Subject: 32 A five-pole plug for site and workshop cables

Hello,

We sell cables and distribution boxes to building sites and workshops. We need our own straight industrial plug to IEC 60309-1 and -2: 32 A, 400 V, three phases, neutral and earth, 6 h. Electricians will fit it to five-core rubber cable, and refit it after damage. We expect to sell 200,000 a year.

It must enter the standard socket. That means a round shroud 63.4 mm outside, at least 55.6 mm inside and 45 mm deep. Four 6 mm pins and one 8 mm earth pin, all 45 mm long, stand evenly on a 30.3 mm circle. The key is 6 mm wide, at the bottom beside earth. The socket lid hooks behind a lug on top, 5 mm wide and 45.5 mm high from the axis, about 95 mm behind the mouth.

It must take cables from 11.5 to 21 mm across and cores from 2.5 to 6 mm², with no spare inserts. The cable must hold against a 100 N pull and must not turn. The lid may pull with 150 N, and a skewed socket may put 150 N on one pin. Between poles we need 5.5 mm clearance and 6.3 mm creepage. Pins should warm by less than 50 K.

It works outdoors from -25 to +40 °C and must reach IP44 on its cable and in its socket. Parts that carry live metal must pass the 850 °C glow wire.

Fitting should take no more than hands, a knife and screwdrivers. Bare hands must not be able to open it, and no loose fasteners may drop out when it is opened.

Please stay within 185 mm long and 80 mm wide, so that plugs fit side by side on our boxes. We would like 300 g or less. Our aim is a factory cost of about EUR 5, tooling apart.

Regards,
Purchasing

---

**What the socket fixes, and what it leaves open**

1. The socket sets the shroud, pins, key and lug. My freedom starts behind the shroud's floor: how the pins are held, how the body opens, and how one gland takes cables from 11.5 to 21 mm.

2. The loads are 150 N on one pin, 150 N on the lug and 100 N on the cable. A pull on the cable runs through gland, housing and body joint, so all three count.

**Opening without loose screws, and closing with the lug on top**

3. The body splits just behind the shroud. The front body carries all live parts; the housing carries the grip, lug and gland. The electrician draws the housing back and sees every terminal.

4. Two screws in 8 mm ears outside the 69 mm bell would make the plug 85 mm wide, over the 80 mm limit, and they could be dropped. A screw thread fails on angle: at 2 mm pitch, 0.1 mm of variation turns the lug by 18°, away from its place opposite the key. I choose a bayonet with end walls. Four unevenly spaced claws enter one way only and turn 45°.

5. The claws overlap the rib by 1.3 mm. Without their ramps they bear on about 35 mm of arc, or 45 mm². An evenly shared 100 N pull on the cable gives about 2.2 MPa. The lid's hook pushes the halves together, though off centre, so the lower claws take a share of that load too.

6. A flat polyamide latch bars the way back. It overlaps the catch by about 1.6 mm and lies about 3 to 4 mm under the surface, behind a 3.4 x 2 mm slot. A screwdriver reaches it; a finger does not.

7. A bought 57 x 2 O-ring seals the joint radially with about 15% squeeze. It sits behind the slot and the claws' moulding windows, so these openings stay outside the seal.

**Five pins that must not be pushed back**

8. Each phase pin has 28.3 mm² of brass: 32 / 28.3 = 1.1 A/mm². Behind it is a 9.5 mm barrel with a 4.5 mm wire bore and two M4 screws. The bore is 1 mm off centre, which leaves 3.5 mm of wall for the thread, or at least four full turns after the countersink. A central bore would leave 2.5 mm.

9. The screws' tips reach the bore wall while their heads are still 0.8 mm off the barrel. The head never takes the force meant for a thin core. All ten heads face outward, where a screwdriver reaches them.

10. Spring terminals would save brass, but need a formed spring and a cage at each pole. I keep screws for the cost aim, but with their mass the plug misses the 300 g.

11. A press fit alone would have to carry 150 N in plastic that relaxes. Moulding the pins in means loading a million pins a year into the tool. Instead the pins are pressed in only to stand upright. A retainer plate traps their barrels against bosses, and one central 3.5 x 13 screw holds all five.

12. Neighbouring pins are 17.8 mm apart, so the barrels are 17.8 - 9.5 = 8.3 mm apart even in a straight line. Keyhole-shaped walls between them catch stray strands and take the screwdriver's side push.

**One gland from 11.5 to 21 mm**

13. A saddle with two screws presses from one side. Between the largest and smallest cable the centre would shift by half of 9.5 mm, or 4.75 mm, and drag the seal off centre. A ring of six fingers closes evenly. A 30° cone in the gland cap bends the fingers inward over 10 mm of travel, which is five turns of M50 x 2.

14. The 41.7 mm clamp sits 28.6 mm deep in the neck. Placed behind the neck, it would bring the plug to about 197 mm, over the 185 mm limit.

15. The seal is a stepped EPDM sleeve with bores of 17, 15, 13 and 11 mm, cut back to suit the cable. The greatest stretch is 21 / 17, or 24%.

16. Saw teeth inside the neck serve twice. They key the clamp against turning with the cable, and four pawls on the cap click over them and resist loosening.

**Making 200,000 a year**

- Front body: injection moulded in PA6 V0, with side slides for key, bayonet, groove and latch pocket. Deep terminal walls need draft.
- Housing: injection moulded in PA6-GF30 V0, because the slender lug carries the lid's pull. Cores enter from both ends, and two windows free the backs of the claws.
- Gland cap: PA6 V0, with an unscrewing sleeve for the thread and windows to the pawl teeth.
- Clamp and latch: injection moulded in PA6 V0, which can flex.
- Retainer: injection moulded in PA6-GF30 V0, for stiffness around one screw.
- Seal: compression moulded EPDM, parted away from the sealing faces.
- Pins: turned from C360 brass bar, drilled, tapped and nickel plated. One barrel size lets all five come from the same bar.
- Terminal screws: cold headed from 23MnB4, thread rolled, hardened to class 8.8 and zinc plated.
- Bought: the O-ring in NBR and the retainer screw.

**Putting it together**

1. Start two screws in each pin.
2. Press the pins into the front body from behind; the screw heads steer them down their channels.
3. Lay on the retainer and drive its screw.
4. Snap in the latch. Grease the O-ring and stretch it on.
5. Put seal and clamp into the housing's neck and run the cap on loosely.
6. Push the halves together and twist 45° until the latch clicks.
7. Gauge the pins and test the insulation.

**Check against the brief**

- Socket fit: met, except for a 0.4 mm fillet in the floor's corner, which is to be gauged. The shroud is 63.4 mm outside and 55.6 mm inside at its floor, opening to 56.8 mm at the mouth for draft. The bore at the floor and the 45 mm depth are drawn on their lower limits, so their tolerances must lie wholly above. Pins, key and lug follow the given sizes.
- Cables from 11.5 to 21 mm: met in size. The teeth stand 21.4 mm apart when open and close to about 10 mm.
- Cores from 2.5 to 6 mm²: met. A closed screw leaves about 1 mm² under its tip, and the 4.5 mm bore takes a 6 mm² flexible core, at most 3.9 mm across.
- 100 N cable pull and no turning: to be tested, first on the thinnest cable.
- 150 N on the lug: to be tested. Its curved ramp bar bends under load and is the housing's weak spot. Its stress must first be worked out for moist PA6-GF30, and the 2.4 mm bar thickened if that is too high.
- 150 N on one pin: to be tested. The off-centre push tries to tip the retainer about its single screw, whose hold in the stub is to be calculated beforehand.
- Clearance and creepage between poles: met, at least 8.3 mm against 5.5 and 6.3 mm.
- Rise under 50 K, IP44, glow wire, function from -25 to +40 °C, and the rest of IEC 60309-1 and -2: to be tested.
- Simple tools: met. The latch takes a 3 mm screwdriver, the terminals a wider one, and the cable and seal a knife. The ratchet resists undoing, so the cap needs a firm hand.
- Closed to bare hands: missed at the gland, where a firm hand can undo the cap and free clamp and seal. The ratchet must get a catch that only a screwdriver releases; the model has none yet. At the joint, a finger cannot reach the latch; its hold against a forced twist is to be tested.
- No loose fasteners on opening: met; the joint has none.
- Size: met, 168 mm long with the cap run out and 69 mm wide.
- 300 g: missed. The estimate is about 325 g, which is 25 g over. The five pins alone weigh about 120 g (14.1 cm³ x 8.5 g/cm³). About half of that is fixed by the socket, but about 36 g lies in the screw barrels, and the ten screws add about 12 g. Coming under 300 g takes the spring terminals, whose springs and cages must first be costed against the EUR 5 and weighed: without barrels and screws the plug is at 325 - 36 - 12 = 277 g, which leaves them 23 g. Purchasing must then choose, before release, between that version and this one at 325 g. The model still has the screw terminals.
- EUR 5: not costed; this must be done before release. The bayonet without screws, the single retainer screw and the common brass bar serve it.
- 200,000 a year: not shown yet. Every made piece is moulded, bar-turned or cold headed, which suits the volume, but mould cavities and machine hours are still to be worked out.

design.py (build123d, millimetres) builds the pieces and their assembly, and ends with product, the parts list, where each made piece names the folder of its shop programs. Its other words: bodies: what moves as one, the first standing still; joins: how the copies of a body hold; joints: a tree, each at 0 in the pose drawn; after: joints that move first; holds_by: the pair that keeps a setting, or hand, or load; lifted: off the floor for this move; stops: copies that meet at the end of a range; followers: pushed along until they touch; order: each copy with the way it comes from, and how far; show: about six seconds of the product at work; stands: false if it is held, hung or bolted down; mounted: what a wall, door or bench holds; comes_out: pulls right out; limbs: a latch, tab or flap that bends as part of its piece; yearly: how many are made in a year; spec: the ratings, loads, sizes and flows of such a product; turn: leaves its place by turning; tools: tool points with their payload.

FILE: design.py
"""Industrial cable plug to IEC 60309-2: 32 A, 400 V, 3P+N+E, 6 h, IP44, with screw terminals.

The round pieces are built about z, which runs from the mouth to the cable end; their x points up.
"""
from math import cos, radians, sin, tan

from build123d import *


WALL, EDGE_R, CORNER_R, PLAY, PRESS, DRAFT = 2.5, 0.4, 0.7, 0.2, 0.08, 0.6
SLOPE, DEEP_SLOPE = tan(radians(DRAFT)), tan(radians(1.1))

# Plug face; mates with an IEC 60309-2 32 A 3P+N+E 6 h socket
SHROUD_R, SHROUD_L = 63.4 / 2, 46
BORE_R, MOUTH_R = 55.6 / 2, 56.8 / 2
PIN_CIRCLE_R, PIN_L, PIN_D, EARTH_D = 30.3 / 2, 45, 6, 8
POLES = [180 + 72 * k for k in range(5)]  # earth first, next to the key
KEY_W, KEY_L, KEY_REACH, KEY_END, KEY_WEB = 6, 13, 38.3, 1.5, 2.4
COLLAR_R, JOINT = 34.5, SHROUD_L + WALL
TAB_W, TAB_T, TAB_REACH = 8, 3.2, 40.7

# Terminals for 2.5 to 6 mm2
BARREL_D, BARREL_FROM, BARREL_TO = 9.5, 60, 76.5
SEAT_FROM, SEAT_STEP, SEAT_LEAD, BOSS_R, CHAMFER = 52, 0.2, 1, 5.8, 0.4
WIRE_D, WIRE_DEPTH, WIRE_OFFSET, WIRE_ROOM, DRILL_ANGLE = 4.5, 14, 1, 3.9, 118
DRILL_POINT = WIRE_D / 2 / tan(radians(DRILL_ANGLE / 2))
SCREW_D, SCREW_PITCH, SCREW_L, SCREW_TRAVEL, SCREWS_AT = 4, 0.7, 8.3, 3.4, (65.5, 72)  # the tip bottoms before the head seats
HEAD_D, HEAD_H, SLOT_W, SLOT_H, TIP_R = 6, 2.2, 1, 1.1, 1
GUARD_WALL, GUARD_PLAY, GUARD_REACH, GUARD_TO, CHANNEL_W = 1.6, 0.1, 25, 78, 6.2

# Retainer behind the terminals, held by a 3.5 x 13 screw for plastics
RETAINER_R, CORE_D, CUP_R, CUP_BORE_R, CUP_FROM = 21.5, 6, 6.5, 4.2, 61
FIXING_D, FIXING_L, FIXING_HEAD_D, FIXING_HEAD_H, PILOT_D, STUB_R = 3.5, 13, 6.6, 2.9, 2.8, 4

# Body joint: a bayonet closed by an eighth of a turn, and an O-ring squeezed 15%
TWIST, UPPER_CLAW, LOWER_CLAW, CATCH_TO = 45, (45, 67), (112, 140), 151  # degrees; uneven, so that it fits one way only
NEAR_CLAWS = [(-end, -start) for start, end in (UPPER_CLAW, LOWER_CLAW)]
CLAW_R, CLAW_L, CLAW_PLAY, BELL_BORE_R, RAMP_L, RAMP_H = 30.9, 4, 0.1, 32.4, 2.5, 0.6
SPIGOT_BORE_R, SPIGOT_L, RIB_TO, DRAW_BACK = 27, 14, 6.6, 40
RING_BORE, RING_CORD, RING_AT = 57, 2, 11.4
GROOVE_R, GROOVE_W, SEAL_BORE_R = 28.6, 2.8, 30.3
LEAD_FROM, LEAD_TO = RIB_TO + PLAY, 9  # the ring passes clear of the claws and meets a 15 degree lead-in

# Latch underneath: a flat key that lies along a chord of the spigot
LATCH_R, LATCH_AT, LATCH_T, LATCH_SWING, LATCH_PLAY = 28, RIB_TO / 2, 2, 7, 0.35
NOSE_FROM, NOSE_TO, NOSE_W, STEM_W = 12, 15.8, RIB_TO - 2 * PLAY, 3.6
TUNNEL_FROM, TUNNEL_TO, POCKET_FLOOR, POCKET_WALL = -9.5, -2, 23.7, 1.6
FORK_FROM, FORK_GAP, BARB_H, BARB_L, RELEASE_W, RELEASE_H = -3.5, 1.4, 0.4, 2, 3.4, 2

# Housing, measured from the joint
BELL_L, FLARE_TO, GRIP_R, GRIP_TO, GRIP_EDGE_R, NECK_R = 8.5, 20.2, 29.5, 80.5, 1.2, 23.5
LUG_W, LUG_TOP, LUG_FROM, LUG_TO = 5, 45.5, 31.5, 46.5
LUG_LEAN, LUG_BAR, LUG_ARC_R = 1.3, 2.4, 27
GRIP_BORE_R, NECK_BORE_R, SEAL_AT, LEDGE_R, DRAIN_D, DRAIN_AT = 27.5, 20.8, 69.5, 12, 2, 83
THREAD_D, THREAD_PITCH, THREAD_FROM, NECK_TO = 50, 2, 92.5, 100.5  # M50 x 2

# Gland cap, measured from its mouth
CAP_AT, CAP_L, CAP_MOUTH_R, CAP_TAPER, CAP_EDGE_R = 90.5, 29, 26.5, 5, 2
RIDGES, RIDGE_FROM, RIDGE_TO, RIDGE_H = 12, 1, 25.5, 1.6
RIDGE_PHASE, RIDGE_BACK, RIDGE_FLANK = -4, 26, 1.5  # degrees
RIDGE_SWEEP = (27.5, 20, 11, 0)  # degrees, at even steps from the mouth
NOTCHES, NOTCH_SPAN, NOTCH_PHASE, NOTCH_DEPTH, NOTCH_L = 3, 45, 30, 0.5, 2
CONE_FROM, CONE_R, CONE_ANGLE, CAP_TRAVEL, ENTRY_R, ENTRY_RIM = 14.8, 19.1, 30, 10, 11.4, 3.3
CONE_SLOPE = tan(radians(CONE_ANGLE))
WEB_AT = NECK_TO - CAP_AT + CAP_TRAVEL + 2 * PLAY  # clear of the neck when the mouth stops on the grip's shoulder

# Ratchet: four pawls on the cap click over saw teeth along the neck's bore
RATCHET_TEETH, RATCHET_R, RATCHET_DEPTH = 36, 21.7, 0.8
RATCHET_FLANK = 1.6  # degrees; the steep flank rises at 53, so a firm hand can undo the cap
PAWLS, PAWL_FROM, PAWL_R, PAWL_W, PAWL_TOOTH_L, PAWL_SWING = 4, 1, 20.7, 10, 3, 5
PAWL_WINDOW = (1.6, 4)

# Seal and clamp for cables of 11.5 to 21
LIP_BORES = (17, 15, 13, 11)  # cut back to the step for the cable: from 17.5, 15.5, 13.5 and 11.5 across
LIP_FROM, LIP_STEP, LIP_L, LIP_T = 11, 3.5, 2, 1.5
FLANGE_T, FLANGE_GRIP, BEAD_AT, BEAD_R, SEAL_SQUEEZE = 2, 0.2, 18.5, 1, 0.6
CLAMP_RING_T, CLAMP_BORE_R, CLAMP_KEY_T = 7, 16.8, 3
FINGERS, FINGER_T, FINGER_W, FINGER_SWING, ROOT_R, ROOT_W = 6, 2.6, 9, 11.5, 18.2, 11
JAW_R, JAW_W, KNUCKLE_R, TOOTH_R, TOOTH_STEP, HEEL_R = 17.9, 4.6, 3, 10.7, 0.4, 12.2
CLAMP_AT = SEAL_AT + BEAD_R + FLANGE_T - SEAL_SQUEEZE  # drawn squeezed
KNUCKLE_REACH = JAW_R - KNUCKLE_R + KNUCKLE_R / cos(radians(CONE_ANGLE))
KNUCKLE_AT = CAP_AT + CONE_FROM + (CONE_R - KNUCKLE_REACH) / CONE_SLOPE - CLAMP_AT  # the cone just touches it
JAW_AT, TOOTH_AT, HEEL_AT = KNUCKLE_AT + 1, KNUCKLE_AT + 3, KNUCKLE_AT + 7


def polar(r, angle):
    return r * cos(radians(angle)), r * sin(radians(angle))


def around(plane, count, start=0):
    """Copies of a plane, turned evenly about the axis."""
    return [plane.rotated((0, 0, start + k * 360 / count)) for k in range(count)]


def rims(part, *places):
    """The round edges at these (radius, height)."""
    return [edge for edge in part.edges().filter_by(GeomType.CIRCLE) for r, z in places
            if abs(edge.radius - r) + abs(edge.center().Z - z) < 1e-3]


def block(x0, x1, y0, y1, z0, z1):
    return Solid.make_box(x1 - x0, y1 - y0, z1 - z0, Plane((x0, y0, z0)))


def sector(r0, r1, z0, z1, start, end):
    with BuildPart() as ring:
        with BuildSketch(Plane.XZ.rotated((0, 0, start))):
            Polygon((r0, z0), (r1, z0), (r1, z1), (r0, z1), align=None)
        revolve(revolution_arc=end - start)
    return ring.part


def tongue(width, reach, start, length):
    """The key or the tab under the shroud."""
    with BuildPart() as nose:
        with BuildSketch(Plane.XY.offset(start)):
            SlotCenterPoint((-SHROUD_R, 0), (width / 2 - reach, 0), width)
        extrude(amount=length)
        fillet(nose.edges().filter_by(Plane.XY), EDGE_R)
        Cylinder(SHROUD_R - 1, 2 * GUARD_TO, mode=Mode.SUBTRACT)
    return nose.part


def keyhole(wall, reach):
    """Outline round a terminal barrel and its screws."""
    with BuildSketch() as outline:
        Circle(BARREL_D / 2 + GUARD_PLAY + wall)
        Rectangle(reach - PIN_CIRCLE_R, CHANNEL_W + 2 * wall, align=(Align.MIN, Align.CENTER))
    return outline.sketch


def latch_pocket():
    """Room for the latch's barbs, the tunnel that holds its root, and room for its stem and its nose."""
    def room(outer, inner, y0, y1, width):
        return block(-outer, -inner, y0, y1, JOINT + LATCH_AT - width / 2, JOINT + LATCH_AT + width / 2)
    return [room(COLLAR_R, LATCH_R - LATCH_T, -COLLAR_R, TUNNEL_FROM, NOSE_W + 2 * PLAY),
            room(LATCH_R, LATCH_R - LATCH_T, TUNNEL_FROM, TUNNEL_TO, STEM_W),
            room(COLLAR_R, POCKET_FLOOR, TUNNEL_TO, NOSE_FROM, STEM_W + 2 * PLAY),
            room(COLLAR_R, POCKET_FLOOR, NOSE_FROM - LATCH_PLAY, COLLAR_R, NOSE_W + 2 * PLAY)]


def claw_xs(start, end, side=1):
    """The x of a claw's inner and outer edge, on the far (1) or near (-1) side."""
    return [x for r in (CLAW_R - PLAY, BELL_BORE_R + PLAY) for x, y in (polar(r, a) for a in range(start, end + 1)) if y * side > 0]


def bayonet_rib():
    """The rib that the housing's claws turn under, with two end walls, and a gap for each claw along the slides' pull."""
    root, crest, under = CLAW_R - 1, BELL_BORE_R - PLAY, JOINT + CLAW_L + CLAW_PLAY
    with BuildPart() as rib:
        add(sector(root, crest, under, JOINT + RIB_TO, 0, 360))
        add([sector(root, crest, JOINT, under, start - TWIST, start) for start, _ in (UPPER_CLAW, NEAR_CLAWS[1])])
        for start, end in (UPPER_CLAW, (LOWER_CLAW[0], CATCH_TO), *NEAR_CLAWS):
            for side in (1, -1):
                if xs := claw_xs(start + TWIST, end + TWIST, side):
                    add(block(min(xs) - 2 * PLAY, max(xs) + 2 * PLAY, *sorted((0, side * COLLAR_R)), 0, GUARD_TO), mode=Mode.SUBTRACT)
    return rib.part


def make_front_body():
    step, end, land = JOINT + RIB_TO, JOINT + SPIGOT_L, SEAL_BORE_R - PLAY
    with BuildPart() as body:
        # Shroud, floor, collar, the spigot with its O-ring groove, and the stub for the retainer's screw
        with BuildSketch(Plane.XZ):
            Polygon((MOUTH_R, 0), (SHROUD_R, 0), (SHROUD_R, SHROUD_L), (COLLAR_R, SHROUD_L), (COLLAR_R, JOINT),
                    (CLAW_R - PLAY, JOINT), (CLAW_R - PLAY, step), (land, step + 1), (land - PLAY / 2, end),
                    (SPIGOT_BORE_R + SPIGOT_L * SLOPE, end), (SPIGOT_BORE_R, JOINT), (STUB_R, JOINT), (STUB_R - PLAY, CUP_FROM),
                    (PILOT_D / 2, CUP_FROM), (PILOT_D / 2 - FIXING_L * SLOPE, JOINT), (0, JOINT), (0, PIN_L), (BORE_R, PIN_L), align=None)
            with Locations((GROOVE_R, JOINT + RING_AT)):
                Rectangle(RING_CORD, GROOVE_W, align=(Align.MIN, Align.CENTER), mode=Mode.SUBTRACT)
        revolve()
        fillet(rims(body, (SHROUD_R, 0), (SHROUD_R, SHROUD_L), (COLLAR_R, SHROUD_L), (BORE_R, PIN_L), (STUB_R, JOINT)), EDGE_R)

        # Tab and key; the tab clears the bell's rim, and the key is hollowed from both sides
        add(tongue(TAB_W, TAB_REACH, SHROUD_L, TAB_T) - sector(GROOVE_R, COLLAR_R + 2 * PLAY, JOINT, end, 90, 270))
        add(tongue(KEY_W, KEY_REACH, 0, KEY_L))
        with BuildSketch(Plane.XY.offset(KEY_END)):
            Circle(TAB_REACH)
            Circle(SHROUD_R, mode=Mode.SUBTRACT)
            Rectangle(2 * TAB_REACH, KEY_WEB, mode=Mode.SUBTRACT)
        extrude(amount=KEY_L - 2 * KEY_END, mode=Mode.SUBTRACT)

        # A keyhole wall round each terminal; the pin is pressed into the boss at its bottom, and the floor steadies it
        for angle, pin_d in zip(POLES, [EARTH_D] + 4 * [PIN_D]):
            pole = Plane(Rot(0, 0, angle) * Pos(PIN_CIRCLE_R, 0, JOINT))
            with BuildSketch(pole):
                add(keyhole(GUARD_WALL, GUARD_REACH))
            extrude(amount=GUARD_TO - JOINT, taper=DRAFT)
            with BuildSketch(pole):
                add(keyhole(0, GUARD_REACH + PLAY))
            extrude(amount=GUARD_TO - JOINT, taper=-DRAFT, mode=Mode.SUBTRACT)
            with BuildSketch(pole):
                Circle(BOSS_R)
            extrude(amount=BARREL_FROM - JOINT, taper=DRAFT)
            with Locations(pole.offset(BARREL_FROM - JOINT)):
                CounterBoreHole((pin_d + PRESS) / 2, (pin_d - PRESS) / 2 + SEAT_STEP, BARREL_FROM - SEAT_FROM)

        # Bayonet rib, and the latch's pocket, walled off from the terminals; its steps back the nose against a twist
        add(bayonet_rib())
        top = JOINT + RIB_TO + POCKET_WALL
        with BuildPart():
            add(block(-GROOVE_R, POCKET_WALL + LATCH_T - LATCH_R, -GROOVE_R, 0, JOINT, top))
            add(block(-GROOVE_R, POCKET_WALL - POCKET_FLOOR, TUNNEL_TO - POCKET_WALL, GROOVE_R, JOINT, top))
            Cylinder(GROOVE_R, 2 * end, mode=Mode.INTERSECT)
        add(latch_pocket(), mode=Mode.SUBTRACT)
    return body.part


def retaining_lug():
    """The open lug that the hook of an IEC 60309-2 socket lid drops behind."""
    foot, back = GRIP_R - 1, LUG_TO + LUG_LEAN
    with BuildPart() as lug:
        with BuildSketch(Plane.XZ) as outline:
            with BuildLine():
                ramp = RadiusArc((LUG_TOP, back - LUG_BAR), (foot, LUG_FROM), LUG_ARC_R)
                Polyline(ramp @ 1, (foot - LUG_BAR, LUG_FROM), (foot - LUG_BAR, LUG_TO), (LUG_TOP, back), ramp @ 0)
            make_face()
            offset(outline.face(), -LUG_BAR, kind=Kind.INTERSECTION, mode=Mode.SUBTRACT)
            split(bisect_by=Plane.YZ.offset(foot + EDGE_R))
        extrude(amount=LUG_W / 2, both=True)
        fillet(lug.edges().filter_by_position(Axis.X, GRIP_R, LUG_TOP + 1), EDGE_R)
    return lug.part


def claw_backs():
    """Room behind the claws, with the ramps that draw the halves together; it runs out through two windows on the far side."""
    foot, top = CLAW_L - RAMP_H, LEAD_FROM
    with BuildPart() as room:
        with BuildSketch(Plane.XY.offset(top)):
            Circle(BELL_BORE_R)
        extrude(amount=-top, taper=-DRAFT)
        add(block(-COLLAR_R, COLLAR_R, 0, COLLAR_R, 0, top))
        with BuildSketch(Plane.XZ):
            for xs in (claw_xs(*UPPER_CLAW), claw_xs(*LOWER_CLAW)):
                x0, x1 = min(xs), max(xs)
                Polygon((x0, foot), (x0 + RAMP_L, CLAW_L), (x1 - RAMP_L, CLAW_L), (x1, foot), (x1, top), (x0, top), align=None)
        extrude(amount=COLLAR_R, both=True, mode=Mode.INTERSECT)
    return room.part


def saw_teeth(r):
    """Corners of the ratchet's teeth, which reach out to r: inner, outer, inner and so on, the gentle flank first."""
    step = 360 / RATCHET_TEETH
    return [corner for k in range(RATCHET_TEETH)
            for corner in (polar(r - RATCHET_DEPTH, (k - 0.5) * step), polar(r, (k + 0.5) * step - RATCHET_FLANK))]


def make_housing():
    shoulder, ledge = GRIP_TO - WALL, SEAL_AT - WALL
    corners = [(NECK_R, shoulder), (GRIP_BORE_R - (shoulder - FLARE_TO) * DEEP_SLOPE, shoulder)]
    with BuildPart() as housing:
        # Bell, grip and neck; the neck goes on inside and ends in a ledge for the seal
        with BuildSketch(Plane.XZ):
            with BuildLine():
                flare = TangentArc((COLLAR_R, BELL_L), (GRIP_R, FLARE_TO), tangent=(0, 1))
                throat = TangentArc((SEAL_BORE_R - PLAY / 4, SPIGOT_L + PLAY), (GRIP_BORE_R, FLARE_TO - 1), tangent=(-0.3, 1))
                Polyline(throat @ 0, (SEAL_BORE_R, LEAD_TO), (CLAW_R, LEAD_FROM), (BELL_BORE_R, LEAD_FROM),
                         (BELL_BORE_R + LEAD_FROM * SLOPE, 0), (COLLAR_R, 0), flare @ 0)
                Polyline(flare @ 1, (GRIP_R, GRIP_TO), (NECK_R, GRIP_TO), (NECK_R, THREAD_FROM - 1), (THREAD_D / 2, THREAD_FROM),
                         (THREAD_D / 2, NECK_TO), (NECK_R - 1, NECK_TO), (NECK_BORE_R, NECK_TO - WALL), (NECK_BORE_R, SEAL_AT),
                         (LEDGE_R, SEAL_AT), (LEDGE_R, ledge), (NECK_R - PLAY, ledge), *corners, throat @ 1)
            make_face()
        revolve()
        fillet(rims(housing, (GRIP_R, FLARE_TO), (GRIP_R, GRIP_TO), (NECK_R, GRIP_TO)), GRIP_EDGE_R)
        fillet(rims(housing, *corners), CORNER_R)
        add(retaining_lug())
        fillet(housing.edges(Select.NEW), EDGE_R)

        # Four bayonet claws, moulded through two windows; one ends in the catch that the latch rises behind
        with BuildPart():
            add([sector(CLAW_R, COLLAR_R - 1, 0, CLAW_L, *span) for span in (UPPER_CLAW, LOWER_CLAW, *NEAR_CLAWS)])
            add(sector(CLAW_R, COLLAR_R - 1, 0, LEAD_FROM, LOWER_CLAW[1], CATCH_TO))
            add(block(-COLLAR_R, 0, 0, NOSE_TO + PLAY, 0, LEAD_FROM), mode=Mode.SUBTRACT)
        add(claw_backs(), mode=Mode.SUBTRACT)

        # A slot that lets only a 3 mm screwdriver reach the latch, and a drain behind the seal
        add(block(-COLLAR_R, -LATCH_R, NOSE_FROM, NOSE_FROM + RELEASE_W, 0, RELEASE_H), mode=Mode.SUBTRACT)
        with Locations(Plane((0, NECK_R, DRAIN_AT), z_dir=(0, 1, 0))):
            Hole(DRAIN_D / 2, 2 * WALL)

        # Ratchet teeth for the cap; they also key the cable clamp, and their ends limit the seal's squeeze
        for z in (CLAMP_AT, NECK_TO):
            with BuildSketch(Plane.XY.offset(z)):
                Polygon(*saw_teeth(RATCHET_R + (z - CLAMP_AT) * DEEP_SLOPE), align=None)
        loft(ruled=True, mode=Mode.SUBTRACT)
    return housing.part


def cap_r(z):
    return CAP_MOUTH_R + z * tan(radians(CAP_TAPER))


def grip_ridge():
    """A saw tooth that winds round the cap and fades toward its mouth."""
    with BuildPart() as ridge:
        for k, sweep_angle in enumerate(RIDGE_SWEEP):
            share = k / (len(RIDGE_SWEEP) - 1)
            z, angle = RIDGE_FROM + share * (RIDGE_TO - RIDGE_FROM), RIDGE_PHASE - sweep_angle
            r, h = cap_r(z) - PLAY / 2, share * RIDGE_H
            with BuildSketch(Plane.XY.offset(z)):
                with BuildLine():
                    back = ThreePointArc(polar(r + h, angle), polar(r + h / 2, angle - RIDGE_BACK / 2), polar(r, angle - RIDGE_BACK))
                    Polyline(back @ 1, polar(r - EDGE_R, angle + RIDGE_FLANK), back @ 0)
                make_face()
        loft()
    return ridge.part


def pawl_windows():
    """Through these the mould reaches the backs of the pawls' teeth."""
    with BuildPart() as windows:
        with BuildSketch(*around(Plane.XY.offset(PAWL_FROM + PAWL_TOOTH_L), PAWLS)):
            with Locations((PAWL_R - PLAY, 0)):
                Rectangle(*PAWL_WINDOW, align=(Align.MIN, Align.CENTER))
        extrude(amount=WEB_AT, taper=-DRAFT)
    return windows.part


def make_gland_cap():
    bore, web, back = THREAD_D / 2, WEB_AT + WALL, cap_r(RIDGE_TO) - PLAY / 2
    corners = [(cap_r(web) - WALL, web), (CONE_R - (web - CONE_FROM) * CONE_SLOPE + WALL, web)]
    with BuildPart() as cap:
        # Threaded skirt, and pressing cone with a sleeve for the pawls; the back is hollowed between them
        with BuildSketch(Plane.XZ):
            Polygon((bore, 0), (CAP_MOUTH_R, 0), (cap_r(RIDGE_TO), RIDGE_TO), (back, CAP_L), (back - WALL, CAP_L), *corners,
                    (ENTRY_R + ENTRY_RIM, CAP_L), (ENTRY_R, CAP_L), (ENTRY_R, CONE_FROM + (CONE_R - ENTRY_R) / CONE_SLOPE),
                    (CONE_R, CONE_FROM), (CONE_R + PLAY, PAWL_FROM), (PAWL_R, PAWL_FROM), (PAWL_R + PLAY, WEB_AT),
                    (bore, WEB_AT), align=None)
        revolve()
        fillet(rims(cap, (back, CAP_L)), CAP_EDGE_R)
        fillet(rims(cap, (CAP_MOUTH_R, 0), (ENTRY_R, CAP_L), *corners), CORNER_R)

        # The sleeve is cut into four pawls, each with a tooth at its tip
        with BuildSketch(Plane.XY.offset(CONE_FROM)):
            with GridLocations(PAWL_R + PAWL_W, PAWL_R + PAWL_W, 2, 2):
                Rectangle(PAWL_R, PAWL_R)
            Circle(NECK_R, mode=Mode.INTERSECT)
        extrude(amount=-CONE_FROM, taper=-DRAFT, mode=Mode.SUBTRACT)
        tooth = saw_teeth(RATCHET_R + PLAY)[:3]
        with BuildSketch(*around(Plane.XY.offset(PAWL_FROM), PAWLS)):
            Polygon(*tooth, *[(PAWL_R - PLAY, y) for _, y in tooth[::-2]], align=None)
        extrude(amount=PAWL_TOOTH_L)
        add(pawl_windows(), mode=Mode.SUBTRACT)

        # Grip ridges, and shallow notches in the mouth
        ridge = grip_ridge()
        with PolarLocations(0, RIDGES):
            add(ridge)
        with BuildSketch(*around(Plane.XZ, NOTCHES, NOTCH_PHASE - NOTCH_SPAN / 2)):
            with Locations((bore, 0)):
                Rectangle(2 * NOTCH_DEPTH, 2 * NOTCH_L)
        revolve(revolution_arc=NOTCH_SPAN, mode=Mode.SUBTRACT)
    return cap.part


def clamp_bore():
    """The inside of the clamp as far as the second tooth's edge, with a flat under each finger."""
    flat = ROOT_R - FINGER_T
    with BuildPart() as bore:
        with BuildSketch():
            RegularPolygon(flat + CLAMP_RING_T * SLOPE, FINGERS, major_radius=False, rotation=180 / FINGERS)
        extrude(amount=TOOTH_AT, taper=DRAFT)
        with BuildSketch(Plane.XZ):
            Polygon((0, 0), (CLAMP_BORE_R, 0), (CLAMP_BORE_R - JAW_AT * SLOPE, JAW_AT - 3), (flat - 2, JAW_AT),
                    (TOOTH_R + TOOTH_STEP, JAW_AT), (TOOTH_R + TOOTH_STEP, TOOTH_AT), (0, TOOTH_AT), align=None)
        revolve(mode=Mode.INTERSECT)
    return bore.part


def make_cable_clamp():
    rim = NECK_BORE_R - PLAY
    widths = [(ROOT_W, CLAMP_RING_T), (FINGER_W, KNUCKLE_AT - KNUCKLE_R), (JAW_W, KNUCKLE_AT), (JAW_W - PLAY, HEEL_AT)]
    with BuildPart() as clamp:
        # A tube that ends in a two-toothed jaw, with a round knuckle for the cone to bear on
        with BuildSketch(Plane.XZ):
            with BuildLine():
                knuckle = CenterArc((JAW_R - KNUCKLE_R, KNUCKLE_AT), KNUCKLE_R, 0, 45)
                Polyline(knuckle @ 0, (ROOT_R, CLAMP_RING_T), (rim - PLAY / 2, CLAMP_RING_T), (rim, 0), (TOOTH_R, 0),
                         (TOOTH_R, TOOTH_AT), (HEEL_R, HEEL_AT), (HEEL_R + 1, HEEL_AT), knuckle @ 1)
            make_face()
        revolve()
        add(clamp_bore(), mode=Mode.SUBTRACT)

        # Above the ring only the fingers are left
        with BuildPart(mode=Mode.INTERSECT):
            Cylinder(NECK_R, 2 * CLAMP_RING_T)
            with BuildSketch(*[plane.offset(TOOTH_R - 1) for plane in around(Plane.YZ, FINGERS)]):
                Polygon(*[(w / 2, z) for w, z in widths], *[(-w / 2, z) for w, z in reversed(widths)], align=None)
            extrude(amount=TOOTH_R)

        # Teeth that key it in the neck
        with BuildSketch():
            Polygon(*saw_teeth(RATCHET_R - PLAY), align=None)
            Circle(ROOT_R, mode=Mode.SUBTRACT)
        extrude(amount=CLAMP_KEY_T)
    return clamp.part


def make_cable_seal():
    steps = [(d / 2, LIP_FROM + k * LIP_STEP + z) for k, d in enumerate(LIP_BORES) for z in (0, LIP_L)]
    rim = NECK_BORE_R + FLANGE_GRIP
    with BuildPart() as seal:
        # A flange that is tight in the neck, with a bead on the ledge, and a stepped sleeve that points out along the cable
        with BuildSketch(Plane.XZ):
            Polygon((LEDGE_R, 0), (rim, 0), (rim, FLANGE_T), (LEDGE_R + LIP_T, FLANGE_T),
                    *[(r + LIP_T, z) for r, z in steps], *reversed(steps), align=None)
            with Locations((BEAD_AT, 0)):
                Circle(BEAD_R)
        revolve()
    return seal.part


def make_latch():
    stem, tail = STEM_W / 2, TUNNEL_FROM - BARB_L
    with BuildPart() as latch:
        # Nose, spring stem, and a fork whose barbs snap out behind the tunnel
        with BuildSketch():
            Polygon((tail, 0), (NOSE_TO, 0), (NOSE_TO, NOSE_W / 2), (NOSE_FROM, NOSE_W / 2), (NOSE_FROM, stem),
                    (TUNNEL_FROM, stem), (TUNNEL_FROM, stem + BARB_H), (tail, stem - PLAY), align=None)
            mirror(about=Plane.XZ)
            SlotCenterPoint((tail, 0), (FORK_FROM - FORK_GAP / 2, 0), FORK_GAP, mode=Mode.SUBTRACT)
        extrude(amount=LATCH_T)
    return latch.part


def make_pin_retainer():
    back = GUARD_TO + WALL
    with BuildPart() as retainer:
        # A plate on the terminal walls, with a cup down to the screw's stub
        with BuildSketch(Plane.XZ):
            Polygon((FIXING_D / 2 + PLAY, CUP_FROM), (CUP_R - PLAY, CUP_FROM), (CUP_R, GUARD_TO), (RETAINER_R, GUARD_TO), (RETAINER_R, back),
                    (CUP_BORE_R, back), (CUP_BORE_R - PLAY, CUP_FROM + WALL), (FIXING_D / 2 + PLAY, CUP_FROM + WALL), align=None)
        revolve()
        fillet(rims(retainer, (CUP_R, GUARD_TO), (CUP_BORE_R, back), (RETAINER_R, back)), GRIP_EDGE_R)

        # A plug bears on the end of each barrel, and its hole leads the core in
        with Locations((0, 0, BARREL_TO)), PolarLocations(PIN_CIRCLE_R, len(POLES), POLES[0]):
            Cylinder(BARREL_D / 2 + PLAY, GUARD_TO - BARREL_TO, align=(Align.CENTER, Align.CENTER, Align.MIN))
        with Locations((0, 0, back)), PolarLocations(PIN_CIRCLE_R - WIRE_OFFSET, len(POLES), POLES[0]):
            CounterSinkHole(CORE_D / 2, CORE_D / 2 + 1, back - BARREL_TO, 90)
    return retainer.part


def dome(d):
    """Height and radius of a pin's rounded tip."""
    return d / 4, 5 * d / 8


def terminal_pin(d):
    r, seat, barrel = d / 2, d / 2 + SEAT_STEP, BARREL_D / 2
    tip_h, tip_r = dome(d)
    with BuildPart() as pin:
        # Contact, seat and terminal barrel; the seat grips only after the first screw has entered its channel
        with BuildSketch(Plane.XZ):
            with BuildLine():
                RadiusArc((0, 0), (r, tip_h), -tip_r)
                Polyline((r, tip_h), (r, SEAT_FROM), (seat, SEAT_FROM + SEAT_LEAD), (seat, BARREL_FROM), (barrel, BARREL_FROM),
                         (barrel, BARREL_TO), (0, BARREL_TO), (0, 0))
            make_face()
        revolve()
        chamfer(rims(pin, (barrel, BARREL_TO)), CHAMFER)

        # Wire bore and M4 cross holes
        with Locations((WIRE_OFFSET, 0, BARREL_TO)):
            CounterSinkHole(WIRE_D / 2, WIRE_D / 2 + CHAMFER, WIRE_DEPTH, 90)
        with Locations((WIRE_OFFSET, 0, BARREL_TO - WIRE_DEPTH - DRILL_POINT / 2)):
            Cone(0, WIRE_D / 2, DRILL_POINT, mode=Mode.SUBTRACT)
        with Locations(*[Plane((-barrel, 0, z), z_dir=(-1, 0, 0)) for z in SCREWS_AT]):
            CounterSinkHole(SCREW_D / 2, SCREW_D / 2 + CHAMFER, barrel + WIRE_OFFSET, 90)
    return pin.part


def make_contact_pin():
    return terminal_pin(PIN_D)


def make_earth_pin():
    return terminal_pin(EARTH_D)


def make_terminal_screw():
    with BuildPart() as screw:
        # Small slotted head, and a rounded tip that spares the strands
        Cylinder(HEAD_D / 2, HEAD_H, align=(Align.CENTER, Align.CENTER, Align.MIN))
        Cylinder(SCREW_D / 2, SCREW_L, align=(Align.CENTER, Align.CENTER, Align.MAX))
        fillet(rims(screw, (HEAD_D / 2, HEAD_H)), EDGE_R)
        fillet(rims(screw, (SCREW_D / 2, -SCREW_L)), TIP_R)
        with Locations((0, 0, HEAD_H)):
            Box(HEAD_D, SLOT_W, 2 * SLOT_H, mode=Mode.SUBTRACT)
    return screw.part


def make_retainer_screw():
    with BuildPart() as screw:
        Cylinder(FIXING_HEAD_D / 2, FIXING_HEAD_H, align=(Align.CENTER, Align.CENTER, Align.MIN))
        Cylinder(FIXING_D / 2, FIXING_L, align=(Align.CENTER, Align.CENTER, Align.MAX))
        fillet(rims(screw, (FIXING_HEAD_D / 2, FIXING_HEAD_H)), FIXING_HEAD_H / 2)
        chamfer(rims(screw, (FIXING_D / 2, -FIXING_L)), PILOT_D / 2)
    return screw.part


def make_o_ring():
    with BuildPart() as ring:
        Torus((RING_BORE + RING_CORD) / 2, RING_CORD / 2)
    return ring.part


FRONT = Location((0, 0, TAB_REACH), (0, -90, 0))
REAR = FRONT * Pos(0, 0, JOINT)
CLAMP, CAP = REAR * Pos(0, 0, CLAMP_AT), REAR * Pos(0, 0, CAP_AT)
LATCH = REAR * Pos(-LATCH_R, 0, LATCH_AT) * Plane.YZ.location
PINS = [FRONT * Rot(0, 0, angle) * Pos(PIN_CIRCLE_R, 0) * Rot(0, 0, 180) for angle in POLES]
SCREWS = [pin * Pos(WIRE_OFFSET + WIRE_D / 2 - WIRE_ROOM - SCREW_L, 0, z) * Rot(0, -90, 0) for pin in PINS for z in SCREWS_AT]

if __name__ == "__main__":
    contact_pin, terminal_screw = make_contact_pin(), make_terminal_screw()
    assembly = Compound(children=[
        FRONT * make_front_body(),  # Front body-1
        PINS[0] * make_earth_pin(),  # Earth pin-1
        *[place * contact_pin for place in PINS[1:]],  # Contact pin
        *[place * terminal_screw for place in SCREWS],  # Terminal screw
        FRONT * make_pin_retainer(),  # Pin retainer-1
        FRONT * Pos(0, 0, CUP_FROM + WALL) * make_retainer_screw(),  # Retainer screw-1
        LATCH * make_latch(),  # Latch-1
        REAR * Pos(0, 0, RING_AT) * make_o_ring(),  # O-ring-1
        REAR * make_housing(),  # Housing-1
        CLAMP * Pos(0, 0, -FLANGE_T) * make_cable_seal(),  # Cable seal-1
        CLAMP * make_cable_clamp(),  # Cable clamp-1
        CAP * make_gland_cap(),  # Gland cap-1
    ])


def point(place, *xyz):
    return list((place * Pos(*xyz)).position)


def way(place, *xyz):
    return list((place * Pos(*xyz)).position - place.position)


def thread(male, d, pitch, z0, z1, x0=0):
    # Drawn plain and without play: the moulded thread has 0.4 across, the M4 is 6H/6g
    return {"male": male, "d": d, "pitch": pitch, "from": [x0, 0, z0], "to": [0, 0, z1]}


def finger(k):
    """One finger of the cable clamp, which the cap's cone bends inward."""
    turn = Rot(0, 0, k * 360 / FINGERS)
    corners = [point(turn, r, side * w / 2, 0) for r, w in ((TOOTH_R - 1, JAW_W + 1), (ROOT_R + 1, ROOT_W + 2)) for side in (-1, 1)]
    xs, ys, _ = zip(*corners)
    return {"name": f"finger {k + 1}", "of": "Cable clamp-1", "range": [0, FINGER_SWING],
            "box": [[min(xs), min(ys), CLAMP_RING_T + 0.1], [max(xs), max(ys), HEEL_AT + 1]],
            "at": point(CLAMP * turn, ROOT_R - FINGER_T / 2, 0, CLAMP_RING_T), "axis": way(CLAMP * turn, 0, -1, 0)}


def pawl(k):
    """One pawl of the cap, which the neck's teeth bend inward."""
    turn = Rot(0, 0, k * 360 / PAWLS)
    xs, ys, _ = zip(point(turn, CONE_R - 2, -PAWL_W / 2 - 1, 0), point(turn, NECK_R, PAWL_W / 2 + 1, 0))
    return {"name": f"pawl {k + 1}", "of": "Gland cap-1", "range": [0, PAWL_SWING],
            "box": [[min(xs), min(ys), 0], [max(xs), max(ys), CONE_FROM - 0.1]],
            "at": point(CAP * turn, (CONE_R + PAWL_R) / 2, 0, CONE_FROM), "axis": way(CAP * turn, 0, 1, 0)}


def pole_steps(k, pin):
    """A pin takes its screws first; their heads then steer it down its channel."""
    screws = [{"put": [f"Terminal screw-{n + 1}"], "from": way(SCREWS[n], 0, 0, 1), "travel": 15} for n in (2 * k, 2 * k + 1)]
    return [{"group": f"pole {k + 1}", "steps": [{"put": [pin]}, *screws]},
            {"put": [f"@pole {k + 1}"], "from": BACKWARD, "travel": GUARD_TO + 5}]


POLYAMIDE, FILLED_POLYAMIDE, RUBBER, RED = "PA6 V0", "PA6-GF30 V0", "rubber EPDM", "#b4141a plastic"
BRASS, STEEL = "brass C360", "bolt steel 23MnB4"
CENTRE, FORWARD, BACKWARD = point(FRONT, 0, 0, 0), [1, 0, 0], [-1, 0, 0]
PIN_NAMES = ["Earth pin-1"] + [f"Contact pin-{k}" for k in range(1, len(POLES))]
SCREW_PLACES = dict(enumerate(SCREWS, 1))
FINGER_LIMBS, PAWL_LIMBS = [finger(k) for k in range(FINGERS)], [pawl(k) for k in range(PAWLS)]
CAP_TURN, SCREW_TURN = 360 * CAP_TRAVEL / THREAD_PITCH, round(360 * SCREW_TRAVEL / SCREW_PITCH)
SCREW_OUT = round(360 * (WIRE_ROOM - WIRE_D - SCREW_D) / SCREW_PITCH)
OPENED = {"latch": LATCH_SWING, "twist": TWIST, "draw": DRAW_BACK}
NECK_THREAD = thread(True, THREAD_D, THREAD_PITCH, THREAD_FROM, NECK_TO)
CAP_THREAD = thread(False, THREAD_D, THREAD_PITCH, NOTCH_L, WEB_AT)
CROSS_THREADS = [thread(False, SCREW_D, SCREW_PITCH, z, z, -BARREL_D / 2) for z in SCREWS_AT]
SCREW_THREAD = thread(True, SCREW_D, SCREW_PITCH, -SCREW_L, -SCREW_PITCH)

product = {
    "name": "CEE plug, 32 A, five poles, 400 V, IP44",
    "yearly": 200000,
    "pieces": {
        "Front body": {"folder": "front_body", "material": POLYAMIDE, "finish": RED},
        "Housing": {"folder": "housing", "material": FILLED_POLYAMIDE, "finish": RED, "threads": [NECK_THREAD]},
        "Gland cap": {"folder": "gland_cap", "material": POLYAMIDE, "finish": RED, "threads": [CAP_THREAD]},
        "Cable clamp": {"folder": "cable_clamp", "material": POLYAMIDE, "finish": "black plastic"},
        "Cable seal": {"folder": "cable_seal", "material": RUBBER, "finish": "black rubber"},
        "Latch": {"folder": "latch", "material": POLYAMIDE, "finish": "black plastic"},
        "Pin retainer": {"folder": "pin_retainer", "material": FILLED_POLYAMIDE, "finish": RED},
        "Contact pin": {"folder": "contact_pin", "material": BRASS, "finish": "nickel", "threads": CROSS_THREADS},
        "Earth pin": {"folder": "earth_pin", "material": BRASS, "finish": "nickel", "threads": CROSS_THREADS},
        "Terminal screw": {"folder": "terminal_screw", "material": STEEL, "finish": "zinc steel", "threads": [SCREW_THREAD]},
        "Retainer screw": {"bought": f"TAPPING {FIXING_D}x{FIXING_L}", "finish": "zinc steel"},
        "O-ring": {"bought": f"ORING {RING_BORE}x{RING_CORD}", "material": "rubber NBR"},
    },
    "bodies": {
        "front": ["Front body-1", *PIN_NAMES, "Pin retainer-1", "Retainer screw-1", "Latch-1"],
        "ring": ["O-ring-1"],
        "housing": ["Housing-1", "Cable seal-1", "Cable clamp-1"],
        "cap": ["Gland cap-1"],
        **{f"screw {k}": [f"Terminal screw-{k}"] for k in SCREW_PLACES},
    },
    "joins": [*[[name, "Front body-1", "press"] for name in PIN_NAMES], ["Latch-1", "Front body-1", "snap"]],
    "joints": [
        # The bell takes the O-ring round in its groove, and is then drawn off it
        # The latch is pressed only to start the twist; after that the claw rides over it
        {"name": "twist", "type": "hinge", "on": "front", "moves": "ring", "at": CENTRE, "axis": BACKWARD, "range": [0, TWIST],
         "lifted": True, "after": {"latch": LATCH_SWING}, "holds_by": ["Latch-1", "Housing-1"]},
        {"name": "draw", "type": "slide", "on": "ring", "moves": "housing", "at": CENTRE, "axis": BACKWARD, "range": [0, DRAW_BACK],
         "comes_out": True, "lifted": True, "after": {"latch": LATCH_SWING, "twist": TWIST}},
        {"name": "gland", "type": "screw", "on": "housing", "moves": "cap", "at": CENTRE, "axis": FORWARD, "pitch": THREAD_PITCH,
         "range": [-CAP_TURN, CAP_TURN], "comes_out": True, "holds_by": ["Gland cap-1", "Housing-1"]},
        *[{"name": f"terminal {k}", "type": "screw", "on": "front", "moves": f"screw {k}", "at": point(place, 0, 0, 0),
           "axis": way(place, 0, 0, -1), "pitch": SCREW_PITCH, "range": [SCREW_OUT, SCREW_TURN], "comes_out": True, "after": OPENED}
          for k, place in SCREW_PLACES.items()],
    ],
    "limbs": [
        {"name": "latch", "of": "Latch-1", "box": [[TUNNEL_TO + PLAY, -NOSE_W, -1], [NOSE_TO + 1, NOSE_W, LATCH_T + 1]],
         "at": point(LATCH, TUNNEL_TO + PLAY, 0, LATCH_T / 2), "axis": FORWARD, "range": [0, LATCH_SWING]},
        *FINGER_LIMBS, *PAWL_LIMBS,
    ],
    "followers": [{"joint": limb["name"], "between": [limb["name"], other], "toward": -1}
                  for limbs, other in ((FINGER_LIMBS, "Gland cap-1"), (PAWL_LIMBS, "Housing-1")) for limb in limbs],
    "stops": [  # unwired; in use the cable stops the cap, and its cores the screws, sooner
        *[{"joint": joint, "at": 0, "between": ["Housing-1", "Front body-1"]} for joint in ("twist", "draw")],
        {"joint": "gland", "at": CAP_TURN, "between": ["Gland cap-1", "Housing-1"]},
        *[{"joint": f"terminal {k}", "at": SCREW_TURN, "between": [f"Terminal screw-{k}", PIN_NAMES[(k - 1) // 2]]} for k in SCREW_PLACES],
    ],
    "order": [
        {"put": ["Front body-1"]},
        *[step for k, name in enumerate(PIN_NAMES) for step in pole_steps(k, name)],
        {"put": ["Pin retainer-1"], "from": BACKWARD, "travel": 25},
        {"put": ["Retainer screw-1"], "from": BACKWARD, "travel": 35},
        {"put": ["Latch-1"], "from": [0, 1, 0], "travel": 40},
        {"put": ["O-ring-1"], "from": BACKWARD, "travel": 40, "lubricant": "silicone grease"},  # stretched on
        {"group": "rear", "steps": [
            {"put": ["Housing-1"]},
            {"put": ["Cable seal-1"], "from": BACKWARD, "travel": 45},
            {"put": ["Cable clamp-1"], "from": BACKWARD, "travel": 35},
            {"put": ["Gland cap-1"], "from": BACKWARD, "travel": 25}]},
        {"put": ["@rear"], "from": BACKWARD, "travel": DRAW_BACK, "turn": {"at": CENTRE, "axis": BACKWARD, "angle": TWIST}},
    ],
    "show": [
        {"move": {"latch": LATCH_SWING}, "seconds": 0.3},
        {"move": {"twist": TWIST}, "seconds": 0.7},
        {"move": {"draw": DRAW_BACK}, "seconds": 0.8},
        {"move": {f"terminal {k}": SCREW_TURN for k in SCREW_PLACES}, "seconds": 1},
        {"move": {"draw": 0}, "seconds": 0.8},
        {"move": {"twist": 0}, "seconds": 0.7},
        {"move": {"latch": 0}, "seconds": 0.2},
        {"move": {"gland": CAP_TURN}, "seconds": 1.5},
    ],
    "stands": False,
    "mounted": ["Front body-1"],  # not bolted down: the socket or a hand holds it
    "spec": {
        "mates": [["Front body-1", "CEE 32 5 plug"]],
        "swap": {"pull": BACKWARD, "grip": "Housing-1", "live": True, "tools": False},  # the socket's lid is lifted first
        "volts": 400, "amps": 32, "hz": 50, "watts_lost": 2,
        "ka": 10,  # only behind the installation's 32 A fuse
        "ip": "IP44",  # only on its cable and in its socket
        "grams": 325,
        "size": [JOINT + CAP_AT + CAP_L, 2 * COLLAR_R, TAB_REACH + LUG_TOP],
        "loads": [
            {"on": "Gland cap-1", "newtons": 100, "way": BACKWARD},  # a pull on the cable, which the jaws pass to the cone
            *[{"on": name, "newtons": 30, "way": BACKWARD} for name in PIN_NAMES],  # plugging in
            {"on": "Earth pin-1", "newtons": 150, "way": BACKWARD},  # a skewed socket puts the whole push on one pin
            {"on": "Housing-1", "newtons": 150, "way": FORWARD, "at": point(REAR, LUG_TOP - LUG_BAR, 0, LUG_TO + LUG_LEAN)},  # the lid's hook
            {"joint": "gland", "newton_metres": 6},
            {"joint": "terminal 3", "newton_metres": 1.1},
        ],
    },
}
